Hello,

We supply frames to small firms that build camera and inspection drones. We need a bare quadcopter frame for 15-inch (381 mm) propellers, about 1,000 a year. Our customers add the motors, electronics, battery and legs.

A finished drone takes off at 5 kg, including a 2 kg battery strapped on top and up to 1.5 kg of payload underneath. Each motor pulls up to 25 N. The bare frame should weigh no more than 700 g and lie in a case pocket 650 x 650 x 40 mm. The propellers must stay at least 20 mm outside the body, seen from above.

It has to accept these parts:
- motors of 150 g, up to 45 mm across, with M3 screws on 25 to 30 mm circles
- flight boards on a 30.5 mm square (M3), in a stack up to 25 mm high
- video transmitters on 20 and 25.5 mm squares (M2)
- a 19 mm wide camera at one end, with two M2 screws a side, 8 mm apart, tilting 25 degrees up and down
- two battery plugs at the other end, each needing a 10 x 21 mm opening and M3 screws 32 mm apart
- an accessory deck above, and legs and payload below, on a 91 mm square (M3)
- battery straps 25 mm wide

Customers put the video aerial inside the body and tape receiver aerials along the arms, so the structure there must not screen radio. Motor leads should be protected on their way to the body.

The drones fly outdoors in dry weather and vibrate all the time. Arms get broken. A customer must be able to change one in the field with hand tools and no jig, and find the motor within 2 degrees of upright when at rest. Changing a motor should not disturb the arm.

Please tell us what you would propose.

Regards

---

**What 25 N does at the end of an arm**

Four motors give 100 N, about twice the take-off weight of 5 × 9.8 = 49 N. The worst steady case is full thrust on every arm. The other cases are knocks at the arm tips and constant vibration at the screws.

**How far out the motors must sit**

A propeller reaches 190.5 mm from its motor. The body needs about 138 mm along each arm to hold the arm roots. I put the motors at radius 355, in a true X, which leaves 355 − 190.5 − 138 = 26.5 mm between propeller and body.

| Choice | Taken | Alternative | Why the alternative loses |
|---|---|---|---|
| Motor radius | 355 mm | 330 mm | 1.5 mm from propeller to body |
| | | 400 mm | fits the case, but the arm bends about 70% more |
| Arm section | round tube, 20 × 1 mm, lined at both ends | flat strip, 20 mm wide | needs 11.7 mm of thickness for equal stiffness, almost three times the mass of tube and liners |
| Root | two clamps, 40 mm apart | one clamp, 6 mm thick | 5.55 N m over 6 mm is 925 N at its edges; over 40 mm it is 139 N |
| Plates and tubes | phenolic laminate | carbon-epoxy | much stiffer, but conducts and screens the aerials |

**Radio against stiffness**

The aerials lie inside the body and along the arms, so both plates and tubes are phenolic laminate. Stiffness pays for this.

- The lever from outer root clamp to motor is 355 − 133 = 222 mm, so the moment is 25 × 0.222 = 5.55 N m.
- The tube's second moment is π/64 × (20⁴ − 18⁴) = 2,701 mm⁴. At 7 GPa a bare tube would let the motor rise 25 × 222² × (222 + 40) / (3 × 7,000 × 2,701) = 5.7 mm. Of this, 1.25 mm comes from the stretch between the root clamps and 6 mm beyond. A liner raises the second moment there to 4,637 mm⁴, which takes off 0.5 mm and leaves 5.2 mm.
- At the key hole a bare tube would keep about 2,410 mm⁴ and bear 5,550 × 10.4 / 2,410 = 24 MPa. With the liner about 4,110 mm⁴ remains, and the nominal stress is 14 MPa, with a higher peak at the hole's rim.
- The highest nominal stress is where the liner ends, 216 mm from the motor: 25 × 216 × 10 / 2,701 = 20 MPa.

The laminate bears about 100 MPa in bending, so static bending alone passes, even at three times 14, or 42 MPa, at the hole's rim. Fatigue isn't shown and needs a cycling test. The arm is also springy. A 2 mm wall from end to end would cut the bend to 3.3 mm without changing a clamp. In place of the liners it adds about 54 g, which brings the frame to its mass limit or past it, so I hold it back until a flight test asks for it.

**Gripping a thin tube**

Each clamp is a plain aluminium half below the tube and a tapped cap above it. Crown to crown the saddles measure 9.95 + 0.5 + 9.45 = 19.9 mm, so they squeeze the 20 mm tube by 0.1. The 0.5 is an open slit. If the joint faces met, a tube at the bottom of its 0.05 mm tolerance would lose half the squeeze. With the slit open, screw torque sets the grip. Each M3 screw at 0.5 N m pulls about 0.5 / (0.2 × 0.003) = 830 N.

At full thrust the tube pushes up on the outer root clamp with 139 + 25 = 164 N and down on the inner one with 139 N. Both forces press a clamp piece against a centre plate.

A third screw in one cap at each tube end is the key. Its tip enters a 3.05 mm hole in the upper wall, which thrust compresses, and sets the arm's length and angle. An M3 thread may measure only 2.87 mm. That leaves ±0.09 mm at a radius of 9.5 mm, or 0.5 degrees at each end.

The stack fixes the body height: 3 mm below the tube, 20 mm of tube and 5 mm above it for the key's thread make 28 mm between plates.

**Changing a motor without touching the arm**

The tube lies under six of the eight motor slots, so a driver cannot reach those screws from below. The upper motor plate therefore has five short screws of its own into the caps. It comes off with the clamps still tight, and the motor is fitted on the bench. The 5 mm above the tube clears the motor screw heads.

The plate is 2.5 mm thick and spans 56 mm between clamps. Across its middle, 17.6 mm of width remains after the holes, so the stress is (25 × 56 / 4) / (17.6 × 2.5² / 6) = 19 MPa. The lower motor plate is 2 mm thick. It backs the clamp screws and ties the two clamps together.

**Room for everyone's electronics**

The centre plates share one outline, 250 mm long and 180 mm across the waist. Both have the 30.5 and 91 mm squares, strap slots and vents. The top plate adds the plug openings and a 32 mm lead window. The bottom plate stays closed there and takes the transmitters and a second 30.5 mm square.

Two camera cheeks stand 19.3 mm apart on tabs in both plates. Their shoulders are 28.1 mm high against standoffs of 28, so the plates grip them.

**Pieces, materials and processes**

At 1,000 a year I want shapes cut from stock sheet, tube and bar, with no moulds.

| Piece | Count | Material | Process and what it asks |
|---|---|---|---|
| Top and bottom plates | 1 each | phenolic laminate, 2.5 mm | drilled and routed; inside corners rounded |
| Upper motor plate | 4 | phenolic laminate, 2.5 mm | same |
| Lower motor plate | 4 | phenolic laminate, 2 mm | same |
| Camera cheek | 2 | phenolic laminate, 2 mm | same; corner reliefs at the tabs |
| Arm tube | 4 | phenolic laminate, ground | sawn, faced; liners glued in, then both key holes drilled in one clamping |
| Tube liner | 8 | phenolic laminate, ground 0.1 mm under the tube's bore | sawn, faced, glued in with epoxy; drilled with the tube |
| Clamp half, clamp cap | 16 each | aluminium 6061-T6 | sawn bar, milled, drilled, anodised; caps tapped |
| Standoff | 6 | aluminium 6061-T6 | turned, tapped, anodised |
| M3 × 20 clamp screw | 32 | zinc-plated steel | bought, ISO 7380 |
| M3 × 10 plate and standoff screws | 40 + 12 | zinc-plated steel | bought, ISO 7380; one length, so none can be mixed up |

**Motor leads**

Leads drop through the loop at the tip of the upper motor plate, enter the tube's open end and come out between the centre plates. The key screws stand 0.5 mm into the 16 mm bore of the liners. The ends of tubes and liners are chamfered 0.3 mm.

**Built upside down on a flat table**

1. Screw the standoffs and root caps to the top plate, and the other caps to the upper motor plates.
2. Turn these plates over, so that their screw heads on the table level the motor faces.
3. Build each arm: lined tube, halves, lower motor plate, clamp screws.
4. Lay the arms in the root caps. Add the halves, the cheeks and the bottom plate.
5. Tighten the clamp screws in turn to keep the slits even, then drive the standoff screws.

All screws take medium threadlocker and one 2 mm hex key. To change an arm, free its leads, remove the root key screw, slacken four clamp screws and draw the arm out. To replace the tube alone, release the mount from it in the same way.

**Check against the brief**

| Target | Verdict |
|---|---|
| 25 N per motor, 5 kg take-off | tube 20 MPa nominal in bending, but 141 MPa under the keyed clamps: open; centre plates under battery and payload (40 and 30 N at full thrust) to be worked out; whole frame to be proof-loaded |
| 700 g | open: 640 to 680 g estimated as drawn, about 40 g of it in the eight tube liners, but each millimetre by which the clamps are widened adds about 27 g; to be weighed |
| 650 × 650 × 40 mm | met: 579 × 579 × 36.3 mm over the screw heads |
| Propellers 20 mm clear of the body | met: 26.5 mm |
| Motors up to 45 mm, 25 to 30 mm circles | met: 50 mm clears the plate screws |
| 25 mm board stack | met: 28 mm |
| Board, transmitter, plug and deck patterns | met, but the plug openings have 1.2 mm corner radii; please confirm that your plugs pass them |
| 25 mm straps | met: the narrowest straight slot length is 25.5 mm |
| Camera tilt 25 degrees | met: 30 each way, if the camera reaches no more than 11 mm behind its front screws |
| No radio screening | plates and tubes do not screen; metal clamps, standoffs and screws remain, so range is to be tested |
| Protected leads | met along the tube, if the leads are sleeved where they pass the key screws' tips |
| Arm change, 2 degrees at rest | hand tools and no jig: met; angle to be tested: 1.1 degrees of play from both keys, plus errors in the holes |
| Motor change leaves the arm alone | met: all clamps stay tight, though only their grip holds the angle while the key is out |
| Vibration | threadlocker fitted; to be tested |
| Outdoors, dry weather | metal parts are anodised or zinc-plated; the effect of heat on the tubes' grip isn't shown and joins the creep test |
| 1,000 a year | no moulds needed; not costed |

Weak spots, all still open; the tube wall must also pass its test before release:

- **Springy arms.** At full thrust the tube's bend alone lifts a motor 5.2 mm and leans it about 2 degrees; the centre plates add to this. With 0.2 kg at the tip, the arm swings at no more than √(4,810 / 0.2) / 2π = 25 Hz. The flight controller must be tuned around that; failing this, the tubes need the 2 mm wall.
- **Tube wall under the clamps.** In a bare tube I estimate 100 to 150 MPa there, which is close to what phenolic laminate bears in compression, and the slit might close to about 0.1 mm. An arm that cracks here drops the drone, so a laminate liner, 1 mm thick and 65 mm long, is glued into each tube end and doubles the wall under both clamps. Each screw's 830 N then gives about 830 / (6 × 2) = 69 MPa, and the slit may close to about 0.3 mm. At a key hole only 2.95 mm of that width is left, and 830 / (2.95 × 2) = 141 MPa is again close to the limit. The clamps must be widened, and their mass worked out. Grip and creep need a test before release.
- **Clamp torque.** More than 0.5 N m risks yielding the caps, and the halves first, so an arm change needs a torque driver. Even at 0.5, under even pressure, a half's 3.05 mm web bears 830 × (14 − 11.5) / 9.3 + 830 / 18.3 = 268 MPa against a yield of 276; it too needs the wider clamp.
- **Tip loops.** Their bars are 2 mm wide and will break in a hard knock; they must be made wider.
- **Waist screws.** Only 1.4 mm of plate remains outside the side standoff holes, so the waist must grow.

design.py (build123d, millimetres) builds the pieces and their assembly, and ends with product, the parts list, where each made piece names the folder of its shop programs.

FILE: design.py

import math

from build123d import *


# ---- Materials
LAMINATE = "phenolic laminate"
ALLOY = "aluminium 6061-T6"

# ---- Rating: 5 kg at take-off and twice that in thrust
BATTERY_KG, PAYLOAD_KG, G = 2, 1.5, 9.8
THRUST = 25  # newtons at each motor

# ---- Layout: a true X; +y is the nose
ARM_ANGLES = (45, 135, 225, 315)
MOTOR_RADIUS = 355
ROOT_CLAMPS = (93, 133)  # from the centre, along the arm; the outer one has the key screw
MOTOR_CLAMPS = (-28, 28)  # from the motor axis, along the arm; the inner one has the key screw
PLATE_T = 2.5  # centre plates and upper motor plates
THIN_T = 2  # lower motor plates and camera cheeks
PLATE_GAP = 28
INSIDE_R = 1.2  # least inside corner of a routed plate

# ---- Fasteners: ISO 7380 M3 button screws in tapped aluminium with medium threadlocker; clamp screws at 0.5 N m, the others at 0.8
THREAD_D, THREAD_PITCH = 3, 0.5
SCREW_HOLE = 3.2  # ISO 273 fine for M3
M2_HOLE = 2.2  # ISO 273 fine for M2
CLAMP_SCREW_L = 20  # from below, through plate and half into the cap
SHORT_SCREW_L = 10  # one length for plate and standoff screws, so none can be mixed up
HEAD_D, HEAD_H, HEAD_RIM, HEAD_TOP_D = 5.7, 1.65, 0.25, 2.6
SOCKET_AF, SOCKET_DEPTH, TIP_CHAMFER = 2, 1.1, 0.35

# ---- Arm tube: alike from both ends; the buyer's sleeved motor leads pass through the loop and along its bore
TUBE_D = 20  # ground stock, within 0.05
TUBE_WALL = 1
TUBE_CHAMFER = 0.3  # eases the ends for the motor leads
KEY_HOLE = 3.05
LINER_D = TUBE_D - 2 * TUBE_WALL  # nominal; ground 0.1 under the bore, for the glue
LINER_WALL, LINER_L = 1, 65  # doubles the tube's wall under both clamps, and ends 3 past them

# ---- Clamps: a plain half below the tube and a tapped cap above it
# Two clamp screws, tightened in turn, draw half and cap onto the tube. A slit stays open between them, so the tube takes the whole pull.
# Top plate and upper motor plates have short screws of their own in the caps, and come off with every clamp still tight.
CLAMP_W = 34
CLAMP_T = 6
CLAMP_NIP = 0.1  # the tightened clamp squeezes the tube by this much
CLAMP_SLIT = 0.5  # between half and cap when tight
CLAMP_PITCH = 28
CAP_H = 15  # leaves 5 over the tube for the key screw's thread
HALF_H = PLATE_GAP - CAP_H - CLAMP_SLIT
CAP_SADDLE = (TUBE_D - CLAMP_NIP) / 2
HALF_SADDLE = CAP_SADDLE - CLAMP_SLIT
SADDLE_LEAD_IN, HOLE_LEAD_IN = 0.5, 0.3

# ---- Centre plates: outline
HALF_LENGTH, END_HALF_W, END_FLARE, END_R = 125, 27.5, 19, 4
WAIST_HALF_W, WAIST_HALF_L, WAIST_R = 90, 25, 4
NECK_HALF_W, NECK_R = 81, 8
LOBE_END, LOBE_HALF_W, LOBE_TAPER, LOBE_R = 138, 18, 6, 3
CROOK_R = 11
NOTCH_W, NOTCH_DEPTH, NOTCH_R, HORN_R = 23, 11, 7, 3
SCALLOP_W, SCALLOP_DEPTH = 26, 1.5

# ---- Centre plates: openings
LOBE_WINDOW_D = 20
LOBE_WINDOW_AT = sum(ROOT_CLAMPS) / 2
STRAP_SLOT_W, STRAP_SLOT_L, STRAP_SLOT_PITCH = 6.5, 32, 30
EDGE_SLOT_W, EDGE_SLOT_L, EDGE_SLOT_X = 4, 30, 81.5
VENT_AF, VENT_PITCH, VENT_Y, VENT_ROWS = 14, 20, -44, (3, 2, 1)
WINDOW, WINDOW_Y, WINDOW_R = 32, 51, 4
PLUG_W, PLUG_L, PLUG_X, PLUG_Y, PLUG_SCREWS = 10, 21, 19.5, 96, 32  # panel-mounted battery plugs
BOARD_SQUARE = 30.5  # standard 30.5 x 30.5 M3 flight-board pattern
DECK_SQUARE = 91  # takes the buyer's accessory deck above, and legs and payload below
VTX_SQUARES, VTX_Y = (20, 25.5), 69  # standard M2 video-transmitter patterns
NOSE_BOARD_Y = 87  # a second 30.5 pattern in the bottom plate

# ---- Standoffs
STANDOFF_D = 6
STANDOFF_CHAMFER = 0.3
STANDOFF_THREAD_L, STANDOFF_DRILL_L = 9, 11
END_STANDOFF_X, END_STANDOFF_Y, SIDE_STANDOFF_X = 24.5, 121.5, 87

# ---- Camera cheeks
CAMERA_W, CAMERA_PLAY = 19, 0.3  # standard 19 mm micro camera
TAB_Y, TAB_L, TAB_LEAD_IN = -118.5, 7, 0.4
TAB_SLOT_W, TAB_SLOT_L = 2.2, 8.4  # 0.2 of play across the tab and 0.1 along it; the sheet may be 0.1 over
CHEEK_PINCH = 0.1  # the shoulders stand this much higher than the standoffs, so the plates grip them
CHEEK_BACK, CHEEK_R = 16, 3  # from the middle of the tab
PIVOT_BACK = 3  # from the middle of the tab; a driver of up to 6 passes the end standoffs
TILT_SLOT_R, TILT_RANGE = 8, 60  # the camera's second screw; a body that reaches 11 behind the pivot clears both plates

# ---- Motor plates, about the motor axis; +x points outward
# A motor of up to 50 across clears the five plate screws. They free the upper plate alone, and the motor is screwed
# to it on the bench; the tube leaves 5 for the heads in every slot.
MOUNT_HALF_L, MOUNT_HALF_W, MOUNT_R = 32, 17.5, 2.5
MOUNT_WAIST_HALF_W, MOUNT_WAIST_END, MOUNT_EAR_START, MOUNT_BLEND_R = 15.3, 19.5, 25, 5
MOTOR_SEAT_D = 37
SHAFT_HOLE = 8
MOTOR_SLOTS, MOTOR_CIRCLES = 8, (25, 30)  # M3 motor screws on 25 to 30 mm bolt circles
LOOP_TIP, LOOP_START, LOOP_ANGLE, LOOP_BAR, LOOP_R = 46, 31, 30, 2, 4
LOOP_WINDOW_START, LOOP_WINDOW_R = 33, 2.5

# ---- Heights: the bare frame rests on its lower screw heads
Z_BOTTOM = HEAD_H
Z_DECK = Z_BOTTOM + PLATE_T
Z_ROOF = Z_DECK + PLATE_GAP
Z_TOP = Z_ROOF + PLATE_T
Z_MOUNT = Z_DECK - THIN_T
Z_TUBE = Z_ROOF - CAP_H
Z_CAMERA = Z_DECK + PLATE_GAP / 2

# ---- Places that follow from the sizes
KEY_INSET = MOTOR_CLAMPS[1] - MOTOR_CLAMPS[0] + CLAMP_T / 2  # from either end of the tube, which ends flush with the outer motor clamp
TUBE_START = ROOT_CLAMPS[1] - KEY_INSET
TUBE_L = MOTOR_RADIUS + MOTOR_CLAMPS[0] + KEY_INSET - TUBE_START
KEY_HOLES = (KEY_INSET, TUBE_L - KEY_INSET)
LINER_ENDS = ((TUBE_START, 0), (TUBE_START + TUBE_L, 180))  # where a liner starts along the arm, and its turn
CLAMP_HOLES = (-CLAMP_PITCH / 2, CLAMP_PITCH / 2)
CAP_HOLES = (*CLAMP_HOLES, 0)
CHEEKS = [(i * (CAMERA_W + CAMERA_PLAY + THIN_T) / 2, TAB_Y) for i in (-1, 1)]
STRAP_SLOTS = [(i * STRAP_SLOT_PITCH, 0) for i in (-1, 0, 1)]
EDGE_SLOTS = [(i * EDGE_SLOT_X, 0) for i in (1, -1)]
PLUGS = [(i * PLUG_X, PLUG_Y) for i in (-1, 1)]
MOTOR_SLOT_AT = sum(MOTOR_CIRCLES) / 4


def on_arm(angle, along, across=0):
    """A point given along and across the arm at that angle."""
    c, s = math.cos(math.radians(angle)), math.sin(math.radians(angle))
    return along * c - across * s, along * s + across * c


def meet(p, p_angle, q, q_angle):
    """Where the line through p at p_angle crosses the line through q at q_angle."""
    (a, b), (c, d) = on_arm(p_angle, 1), on_arm(q_angle, 1)
    run = ((q[0] - p[0]) * d - (q[1] - p[1]) * c) / (a * d - b * c)
    return p[0] + run * a, p[1] + run * b


def square(side, y=0):
    """The corners of a mounting square on the centre line."""
    return [(i * side / 2, y + j * side / 2) for i, j in ((1, 1), (-1, 1), (-1, -1), (1, -1))]


def plate_screws(clamp, keyed):
    """The screws in one cap: one each side of the tube, and in a keyed cap a third whose tip enters the tube."""
    return [(clamp, v) for v in (CAP_HOLES if clamp == keyed else CLAMP_HOLES)]


ROOT_CAP_SCREWS = [plate_screws(u, ROOT_CLAMPS[1]) for u in ROOT_CLAMPS]
MOUNT_CAP_SCREWS = [plate_screws(u, MOTOR_CLAMPS[0]) for u in MOTOR_CLAMPS]
ROOT_SCREWS = [p for cap in ROOT_CAP_SCREWS for p in cap]
MOUNT_SCREWS = [p for cap in MOUNT_CAP_SCREWS for p in cap]
ROOT_CLAMP_SCREWS = [(u, v) for u in ROOT_CLAMPS for v in CLAMP_HOLES]
MOUNT_CLAMP_SCREWS = [(u, v) for u in MOTOR_CLAMPS for v in CLAMP_HOLES]
STANDOFFS = [(i * x, y) for i in (1, -1) for x, y in ((END_STANDOFF_X, END_STANDOFF_Y), (SIDE_STANDOFF_X, 0), (END_STANDOFF_X, -END_STANDOFF_Y))]
LOBE_WINDOWS = [on_arm(a, LOBE_WINDOW_AT) for a in ARM_ANGLES]
SPARE_HOLES = [on_arm(a, ROOT_CLAMPS[0]) for a in ARM_ANGLES]
VENTS = [((k - (n - 1) / 2) * VENT_PITCH, VENT_Y - row * VENT_PITCH * math.cos(math.radians(30))) for row, n in enumerate(VENT_ROWS) for k in range(n)]


def rounded_polygon(corners):
    """A sketch through corners (x, y, radius)."""
    with BuildSketch() as sketch:
        Polygon(*[(x, y) for x, y, _ in corners], align=None)
        for x, y, radius in corners:
            if radius:
                fillet(sketch.vertices().sort_by_distance((x, y, 0))[0], radius)
    return sketch.sketch


def centre_plate_sketch():
    """What both centre plates share: outline, lobe windows, strap slots, vents and cheek slots."""
    arm = ARM_ANGLES[0]
    side_tip, end_tip = on_arm(arm, LOBE_END, -LOBE_HALF_W), on_arm(arm, LOBE_END, LOBE_HALF_W)
    end = (END_HALF_W, HALF_LENGTH)
    quarter = [
        (WAIST_HALF_W, WAIST_HALF_L, WAIST_R),
        (NECK_HALF_W, WAIST_HALF_L + WAIST_HALF_W - NECK_HALF_W, NECK_R),
        (*meet((NECK_HALF_W, 0), 90, side_tip, arm + LOBE_TAPER), NECK_R),
        (*side_tip, LOBE_R),
        (*end_tip, LOBE_R),
        (*meet(end_tip, arm - LOBE_TAPER, end, 90 + END_FLARE), CROOK_R),
        (*end, END_R),
    ]
    notch = [(NOTCH_W / 2, HALF_LENGTH, HORN_R), (NOTCH_W / 2, HALF_LENGTH - NOTCH_DEPTH, NOTCH_R)]
    right = [(x, -y, r) for x, y, r in reversed(quarter)] + quarter + notch
    outline = rounded_polygon(right + [(-x, y, r) for x, y, r in reversed(right)])
    scallop_r = (SCALLOP_W**2 / 4 + SCALLOP_DEPTH**2) / (2 * SCALLOP_DEPTH)
    with BuildSketch() as vent:
        RegularPolygon(VENT_AF / 2, 6, major_radius=False, rotation=30)
        fillet(vent.vertices(), INSIDE_R)
    with BuildSketch() as sketch:
        add(outline)
        with Locations((0, -HALF_LENGTH + SCALLOP_DEPTH - scallop_r)):
            Circle(scallop_r, mode=Mode.SUBTRACT)
        with Locations(*LOBE_WINDOWS):
            Circle(LOBE_WINDOW_D / 2, mode=Mode.SUBTRACT)
        with Locations(*STRAP_SLOTS):
            SlotOverall(STRAP_SLOT_L, STRAP_SLOT_W, rotation=90, mode=Mode.SUBTRACT)
        with Locations(*EDGE_SLOTS):
            SlotOverall(EDGE_SLOT_L, EDGE_SLOT_W, rotation=90, mode=Mode.SUBTRACT)
        with Locations(*CHEEKS):
            SlotOverall(TAB_SLOT_L, TAB_SLOT_W, rotation=90, mode=Mode.SUBTRACT)
        with Locations(*VENTS):
            add(vent.sketch, mode=Mode.SUBTRACT)
    return sketch.sketch


def make_top_plate():
    blank = centre_plate_sketch()
    with BuildPart() as plate:
        with BuildSketch():
            add(blank)
            with Locations((0, WINDOW_Y)):
                RectangleRounded(WINDOW, WINDOW, WINDOW_R, mode=Mode.SUBTRACT)
            with Locations(*PLUGS):
                RectangleRounded(PLUG_W, PLUG_L, INSIDE_R, mode=Mode.SUBTRACT)
        extrude(amount=PLATE_T)
        with Locations(*[on_arm(a, *p) for a in ARM_ANGLES for p in ROOT_SCREWS], *STANDOFFS):
            Hole(SCREW_HOLE / 2)
        with Locations(*square(BOARD_SQUARE), *square(DECK_SQUARE), *SPARE_HOLES):
            Hole(SCREW_HOLE / 2)
        with Locations(*PLUGS), GridLocations(0, PLUG_SCREWS, 1, 2):
            Hole(SCREW_HOLE / 2)
    return plate.part


def make_bottom_plate():
    blank = centre_plate_sketch()
    with BuildPart() as plate:
        extrude(blank, amount=PLATE_T)
        with Locations(*[on_arm(a, *p) for a in ARM_ANGLES for p in ROOT_CLAMP_SCREWS], *STANDOFFS):
            Hole(SCREW_HOLE / 2)
        with Locations(*square(BOARD_SQUARE), *square(DECK_SQUARE)):  # as in the top plate
            Hole(SCREW_HOLE / 2)
        with Locations(*square(BOARD_SQUARE, NOSE_BOARD_Y)):
            Hole(SCREW_HOLE / 2)
        with Locations(*[p for side in VTX_SQUARES for p in square(side, VTX_Y)]):
            Hole(M2_HOLE / 2)
    return plate.part


def motor_plate_sketch(outer_end):
    """A waisted motor plate with its round seat and motor slots; outer_end: the corners of one half of its tip."""
    ear = [(MOUNT_EAR_START, MOUNT_HALF_W, MOUNT_BLEND_R), (MOUNT_WAIST_END, MOUNT_WAIST_HALF_W, MOUNT_BLEND_R)]
    half = outer_end + ear + [(-x, y, r) for x, y, r in reversed(ear)] + [(-MOUNT_HALF_L, MOUNT_HALF_W, MOUNT_R)]
    outline = rounded_polygon(half + [(x, -y, r) for x, y, r in reversed(half)])
    with BuildSketch() as sketch:
        add(outline)
        Circle(MOTOR_SEAT_D / 2)
        on_waist = sketch.vertices().filter_by(lambda v: math.isclose(abs(v.Y), MOUNT_WAIST_HALF_W) and abs(v.X) < MOTOR_SEAT_D / 3)
        fillet(on_waist, MOUNT_BLEND_R)
        Circle(SHAFT_HOLE / 2, mode=Mode.SUBTRACT)
        with PolarLocations(MOTOR_SLOT_AT, MOTOR_SLOTS):
            SlotCenterToCenter((MOTOR_CIRCLES[1] - MOTOR_CIRCLES[0]) / 2, SCREW_HOLE, mode=Mode.SUBTRACT)
    return sketch.sketch


def make_upper_motor_plate():
    shoulder = (LOOP_START, MOUNT_HALF_W)
    blank = motor_plate_sketch([(*meet(shoulder, -LOOP_ANGLE, (LOOP_TIP, 0), 90), LOOP_R), (*shoulder, LOOP_R)])
    flank = (LOOP_START, MOUNT_HALF_W - LOOP_BAR / math.cos(math.radians(LOOP_ANGLE)))
    half = [(*meet(flank, -LOOP_ANGLE, (x, 0), 90), LOOP_WINDOW_R) for x in (LOOP_TIP - LOOP_BAR, LOOP_WINDOW_START)]
    window = rounded_polygon(half + [(x, -y, r) for x, y, r in reversed(half)])
    with BuildPart() as plate:
        with BuildSketch():
            add(blank)
            add(window, mode=Mode.SUBTRACT)
        extrude(amount=PLATE_T)
        with Locations(*MOUNT_SCREWS):
            Hole(SCREW_HOLE / 2)
    return plate.part


def make_lower_motor_plate():
    blank = motor_plate_sketch([(MOUNT_HALF_L, MOUNT_HALF_W, MOUNT_R)])
    with BuildPart() as plate:
        extrude(blank, amount=THIN_T)
        with Locations(*MOUNT_CLAMP_SCREWS):
            Hole(SCREW_HOLE / 2)
    return plate.part


def make_camera_cheek():
    """Lies flat, midway between its tabs: +x into the body, y upright; a tab ends flush in each centre plate."""
    shoulder, tip = (PLATE_GAP + CHEEK_PINCH) / 2, PLATE_GAP / 2 + PLATE_T
    lead_in = [(TAB_L / 2, tip - TAB_LEAD_IN, 0), (TAB_L / 2 - TAB_LEAD_IN, tip, 0)]
    half = [(CHEEK_BACK, shoulder, CHEEK_R), (TAB_L / 2, shoulder, 0), *lead_in, *[(-x, y, r) for x, y, r in reversed(lead_in)]]
    outline = rounded_polygon(half + [(x, -y, r) for x, y, r in reversed(half)])
    with BuildPart() as cheek:
        with BuildSketch():
            add(outline)
            with Locations((TAB_L / 2 + INSIDE_R, 0)), GridLocations(0, 2 * shoulder, 1, 2):  # reliefs let the shoulders seat
                Circle(INSIDE_R, mode=Mode.SUBTRACT)
            with BuildLine(mode=Mode.PRIVATE) as swing:
                CenterArc((PIVOT_BACK, 0), TILT_SLOT_R, -TILT_RANGE / 2, TILT_RANGE)
            SlotArc(swing.edge(), M2_HOLE, mode=Mode.SUBTRACT)
        extrude(amount=THIN_T)
        with Locations((PIVOT_BACK, 0)):
            Hole(M2_HOLE / 2)
    return cheek.part


def make_arm_tube():
    """Along +x from its inner end."""
    with BuildPart() as tube:
        with BuildSketch(Plane.YZ):
            Circle(TUBE_D / 2)
            Circle(TUBE_D / 2 - TUBE_WALL, mode=Mode.SUBTRACT)
        extrude(amount=TUBE_L)
        chamfer(tube.edges().filter_by(GeomType.CIRCLE), TUBE_CHAMFER)
        with Locations(*[(x, 0, TUBE_D / 2) for x in KEY_HOLES]):
            Hole(KEY_HOLE / 2, 2 * TUBE_WALL)
    return tube.part


def make_tube_liner():
    """Along +x from the end that lies flush with the tube's."""
    with BuildPart() as liner:
        with BuildSketch(Plane.YZ):
            Circle(LINER_D / 2)
            Circle(LINER_D / 2 - LINER_WALL, mode=Mode.SUBTRACT)
        extrude(amount=LINER_L)
        chamfer(liner.edges().filter_by(GeomType.CIRCLE), TUBE_CHAMFER)
        with Locations((KEY_INSET, 0, LINER_D / 2)):
            Hole(KEY_HOLE / 2, 2 * LINER_WALL)
    return liner.part


def saddle_block(height, depth):
    """What half and cap share: the back lies on z = 0, the joint face at that height, and a saddle of that depth runs along x."""
    with BuildPart() as block:
        with BuildSketch():
            Rectangle(CLAMP_T, CLAMP_W)
        extrude(amount=height)
        with BuildSketch(Plane.YZ):
            with Locations((0, height - depth + TUBE_D / 2)):
                Circle(TUBE_D / 2)
        extrude(amount=CLAMP_T, both=True, mode=Mode.SUBTRACT)
        lips = block.edges().filter_by(Axis.X).group_by(Axis.Z)[-1].sort_by_distance((0, 0, height))[:2]
        chamfer(lips, SADDLE_LEAD_IN)
    return block.part


def hole_mouths(height, in_back):
    """Where a clamp's holes open: two in the joint face, and those given in the back."""
    return [Plane(origin=(0, y, height)) for y in CLAMP_HOLES] + [Plane(origin=(0, y, 0), z_dir=(0, 0, -1)) for y in in_back]


def make_clamp_half():
    """Two clearance holes, eased in the joint face and in the back."""
    block = saddle_block(HALF_H, HALF_SADDLE)
    with BuildPart() as half:
        add(block)
        with Locations(*hole_mouths(HALF_H, CLAMP_HOLES)):
            CounterSinkHole(SCREW_HOLE / 2, SCREW_HOLE / 2 + HOLE_LEAD_IN, HALF_H, 90)
    return half.part


def make_clamp_cap():
    """Tapped M3 through: a side hole takes a clamp screw from the joint face and a plate screw from the back."""
    block = saddle_block(CAP_H, CAP_SADDLE)
    with BuildPart() as cap:
        add(block)
        with Locations(*hole_mouths(CAP_H, CAP_HOLES)):
            CounterSinkHole(THREAD_D / 2, THREAD_D / 2 + HOLE_LEAD_IN, CAP_H, 90)
    return cap.part


def make_standoff():
    """Stands on z = 0, and is tapped M3 from both ends."""
    with BuildPart() as standoff:
        with BuildSketch():
            Circle(STANDOFF_D / 2)
        extrude(amount=PLATE_GAP)
        chamfer(standoff.edges().filter_by(GeomType.CIRCLE), STANDOFF_CHAMFER)
        for end in (Plane.XY.offset(PLATE_GAP), Plane(origin=(0, 0, 0), z_dir=(0, 0, -1))):
            with Locations(end):
                CounterSinkHole(THREAD_D / 2, THREAD_D / 2 + STANDOFF_CHAMFER, STANDOFF_THREAD_L, 90)
                Hole((THREAD_D - THREAD_PITCH) / 2, STANDOFF_DRILL_L)
    return standoff.part


def button_screw(length):
    """ISO 7380 M3."""
    with BuildPart() as screw:
        with BuildSketch(Plane.XZ):
            with BuildLine():
                Polyline((HEAD_TOP_D / 2, HEAD_H), (0, HEAD_H), (0, -length), (THREAD_D / 2 - TIP_CHAMFER, -length), (THREAD_D / 2, TIP_CHAMFER - length), (THREAD_D / 2, 0), (HEAD_D / 2, 0), (HEAD_D / 2, HEAD_RIM))
                RadiusArc((HEAD_D / 2, HEAD_RIM), (HEAD_TOP_D / 2, HEAD_H), -THREAD_D)
            make_face()
        revolve(axis=Axis.Z)
        with BuildSketch(Plane.XY.offset(HEAD_H)):
            RegularPolygon(SOCKET_AF / 2, 6, major_radius=False)
        extrude(amount=-SOCKET_DEPTH, mode=Mode.SUBTRACT)
    return screw.part


def make_clamp_screw():
    return button_screw(CLAMP_SCREW_L)


def make_plate_screw():
    return button_screw(SHORT_SCREW_L)


def make_standoff_screw():
    return button_screw(SHORT_SCREW_L)


if __name__ == "__main__":
    top_plate, bottom_plate, camera_cheek = make_top_plate(), make_bottom_plate(), make_camera_cheek()
    upper_motor_plate, lower_motor_plate = make_upper_motor_plate(), make_lower_motor_plate()
    arm_tube, tube_liner = make_arm_tube(), make_tube_liner()
    clamp_half, clamp_cap, standoff = make_clamp_half(), make_clamp_cap(), make_standoff()
    clamp_screw, plate_screw, standoff_screw = make_clamp_screw(), make_plate_screw(), make_standoff_screw()

    roots = [Rot(0, 0, angle) for angle in ARM_ANGLES]
    mounts = [root * Pos(MOTOR_RADIUS, 0, 0) for root in roots]
    flip = Rot(180, 0, 0)
    upright = Location(Plane(origin=(-THIN_T / 2, 0, Z_CAMERA), x_dir=(0, 1, 0), z_dir=(1, 0, 0)))

    assembly = Compound(children=[
        Pos(0, 0, Z_BOTTOM) * bottom_plate,  # Bottom plate-1
        Pos(0, 0, Z_ROOF) * top_plate,  # Top plate-1
        *[Pos(x, y, 0) * upright * camera_cheek for x, y in CHEEKS],  # Camera cheek
        *[Pos(x, y, Z_DECK) * standoff for x, y in STANDOFFS],  # Standoff
        *[Pos(x, y, Z_BOTTOM) * flip * standoff_screw for x, y in STANDOFFS],  # Standoff screw
        *[Pos(x, y, Z_TOP) * standoff_screw for x, y in STANDOFFS],  # Standoff screw
        *[root * Pos(TUBE_START, 0, Z_TUBE) * arm_tube for root in roots],  # Arm tube
        *[root * Pos(u, 0, Z_TUBE) * Rot(0, 0, turn) * tube_liner for root in roots for u, turn in LINER_ENDS],  # Tube liner
        *[mount * Pos(0, 0, Z_MOUNT) * lower_motor_plate for mount in mounts],  # Lower motor plate
        *[mount * Pos(0, 0, Z_ROOF) * upper_motor_plate for mount in mounts],  # Upper motor plate
        *[root * Pos(u, 0, Z_DECK) * clamp_half for root in roots for u in ROOT_CLAMPS],  # Clamp half
        *[mount * Pos(u, 0, Z_DECK) * clamp_half for mount in mounts for u in MOTOR_CLAMPS],  # Clamp half
        *[root * Pos(u, 0, Z_ROOF) * flip * clamp_cap for root in roots for u in ROOT_CLAMPS],  # Clamp cap
        *[mount * Pos(u, 0, Z_ROOF) * flip * clamp_cap for mount in mounts for u in MOTOR_CLAMPS],  # Clamp cap
        *[root * Pos(u, v, Z_BOTTOM) * flip * clamp_screw for root in roots for u, v in ROOT_CLAMP_SCREWS],  # Clamp screw
        *[mount * Pos(u, v, Z_MOUNT) * flip * clamp_screw for mount in mounts for u, v in MOUNT_CLAMP_SCREWS],  # Clamp screw
        *[root * Pos(u, v, Z_TOP) * plate_screw for root in roots for u, v in ROOT_SCREWS],  # Plate screw
        *[mount * Pos(u, v, Z_TOP) * plate_screw for mount in mounts for u, v in MOUNT_SCREWS],  # Plate screw
    ])

    def copies(piece, count, batch=0):
        """The names of count copies of a piece, after that many batches of the same size."""
        return [f"{piece}-{batch * count + k + 1}" for k in range(count)]

    def from_above(names):
        return {"put": names, "from": [0, 0, 1], "travel": Z_TOP + 5}

    def from_below(names):
        return {"put": names, "from": [0, 0, -1], "travel": Z_TOP + 5}

    arms, posts = len(ARM_ANGLES), len(STANDOFFS)

    def cap_steps(batch, cap_screws):
        """The two caps of one tube end; each is screwed to its plate as soon as it is offered up."""
        screws = iter(copies("Plate screw", sum(map(len, cap_screws)), batch))
        caps = copies("Clamp cap", len(cap_screws), batch)
        return [step for cap, places in zip(caps, cap_screws) for step in (from_below([cap]), from_above([next(screws) for _ in places]))]

    def tube_steps(k):
        """One tube with its liners, each slid in from its own end; the key holes are drilled after the glue has set."""
        liners = zip(copies("Tube liner", len(LINER_ENDS), k), (-1, 1))
        return {"group": f"tube {k + 1}", "steps": [
            {"put": copies("Arm tube", 1, k)},
            *[{"put": [liner], "from": [*on_arm(ARM_ANGLES[k], way), 0], "travel": LINER_L + 5} for liner, way in liners],
        ]}

    def arm_steps(k):
        """One arm, built aside on its upper motor plate."""
        return {"group": f"arm {k + 1}", "steps": [
            {"put": copies("Upper motor plate", 1, k)},
            *cap_steps(arms + k, MOUNT_CAP_SCREWS),
            tube_steps(k),
            from_below([f"@tube {k + 1}"]),
            from_below(copies("Clamp half", len(MOTOR_CLAMPS), arms + k)),
            from_below(copies("Lower motor plate", 1, k)),
            from_below(copies("Clamp screw", len(MOUNT_CLAMP_SCREWS), arms + k)),
        ]}

    carbon = {"material": LAMINATE, "finish": "#141b26 plastic"}
    anodised = {"material": ALLOY, "finish": "#121418 anodised"}
    plated = "#2b2f36 zinc steel"  # zinc plate with a black passivation

    # The frame has no moving axis and carries no drive, board or cable: the buyer fits them to its mounting faces.
    product = {
        "name": "15-inch carbon tube quadcopter frame",
        "yearly": 1000,
        "pieces": {
            "Top plate": {"folder": "top_plate", **carbon},
            "Bottom plate": {"folder": "bottom_plate", **carbon},
            "Upper motor plate": {"folder": "upper_motor_plate", **carbon},
            "Lower motor plate": {"folder": "lower_motor_plate", **carbon},
            "Camera cheek": {"folder": "camera_cheek", **carbon},
            "Arm tube": {"folder": "arm_tube", **carbon},
            "Tube liner": {"folder": "tube_liner", **carbon},
            "Clamp half": {"folder": "clamp_half", **anodised},
            "Clamp cap": {"folder": "clamp_cap", **anodised},
            "Standoff": {"folder": "standoff", **anodised},
            "Clamp screw": {"bought": f"ISO7380 M3x{CLAMP_SCREW_L}", "finish": plated},
            "Plate screw": {"bought": f"ISO7380 M3x{SHORT_SCREW_L}", "finish": plated},
            "Standoff screw": {"bought": f"ISO7380 M3x{SHORT_SCREW_L}", "finish": plated},
        },
        "bodies": {"frame": ["Bottom plate-1"]},
        # Halves, caps and tubes are held by the clamp screws.
        # The glue on screws is medium threadlocker, which a key undoes; the screws in the caps take it too. Liners are glued in with epoxy
        "joins": [
            *[[screw, post, "glue"] for end in range(2) for screw, post in zip(copies("Standoff screw", posts, end), copies("Standoff", posts))],
            *[[liner, f"Arm tube-{k + 1}", "glue"] for k in range(arms) for liner in copies("Tube liner", len(LINER_ENDS), k)],
        ],
        "joints": [],
        # Standoffs and caps are screwed to the upper plates first, so nothing is loose when these are turned on their backs.
        # On a flat table their screw heads level the motor faces. Tubes, halves, cheeks and lower plates are then laid on
        # from above, and every remaining socket faces up. The steps give the ways as the frame stands upright
        "order": [
            {"put": ["Top plate-1"]},
            *[step for k in range(posts) for step in (from_below(copies("Standoff", 1, k)), from_above(copies("Standoff screw", 1, posts + k)))],
            *[step for k in range(arms) for step in cap_steps(k, ROOT_CAP_SCREWS)],
            *[step for k in range(arms) for step in (arm_steps(k), from_below([f"@arm {k + 1}"]))],
            from_below(copies("Clamp half", arms * len(ROOT_CLAMPS))),
            from_below(copies("Camera cheek", len(CHEEKS))),
            from_below(["Bottom plate-1"]),
            from_below(copies("Clamp screw", arms * len(ROOT_CLAMP_SCREWS))),
            from_below(copies("Standoff screw", posts)),
        ],
        "tools": [{"on": "Bottom plate-1", "at": [0, 0, Z_BOTTOM], "payload_kg": PAYLOAD_KG}],
        "carries": [{"on": ["Top plate-1"], "newtons": BATTERY_KG * G}, {"on": ["Bottom plate-1"], "newtons": PAYLOAD_KG * G}],
        "spec": {
            "grams": 675,
            "size": [579, 579, None],
            "mates": [["Top plate-1", f"holes {BOARD_SQUARE}"], ["Bottom plate-1", f"holes {BOARD_SQUARE}"], ["Upper motor plate-1", f"PCD {MOTOR_CIRCLES[1]}"]],
            "loads": [{"on": f"Upper motor plate-{k + 1}", "newtons": THRUST, "way": [0, 0, 1], "at": [*on_arm(ARM_ANGLES[k], MOTOR_RADIUS), Z_TOP]} for k in range(arms)],
        },
    }
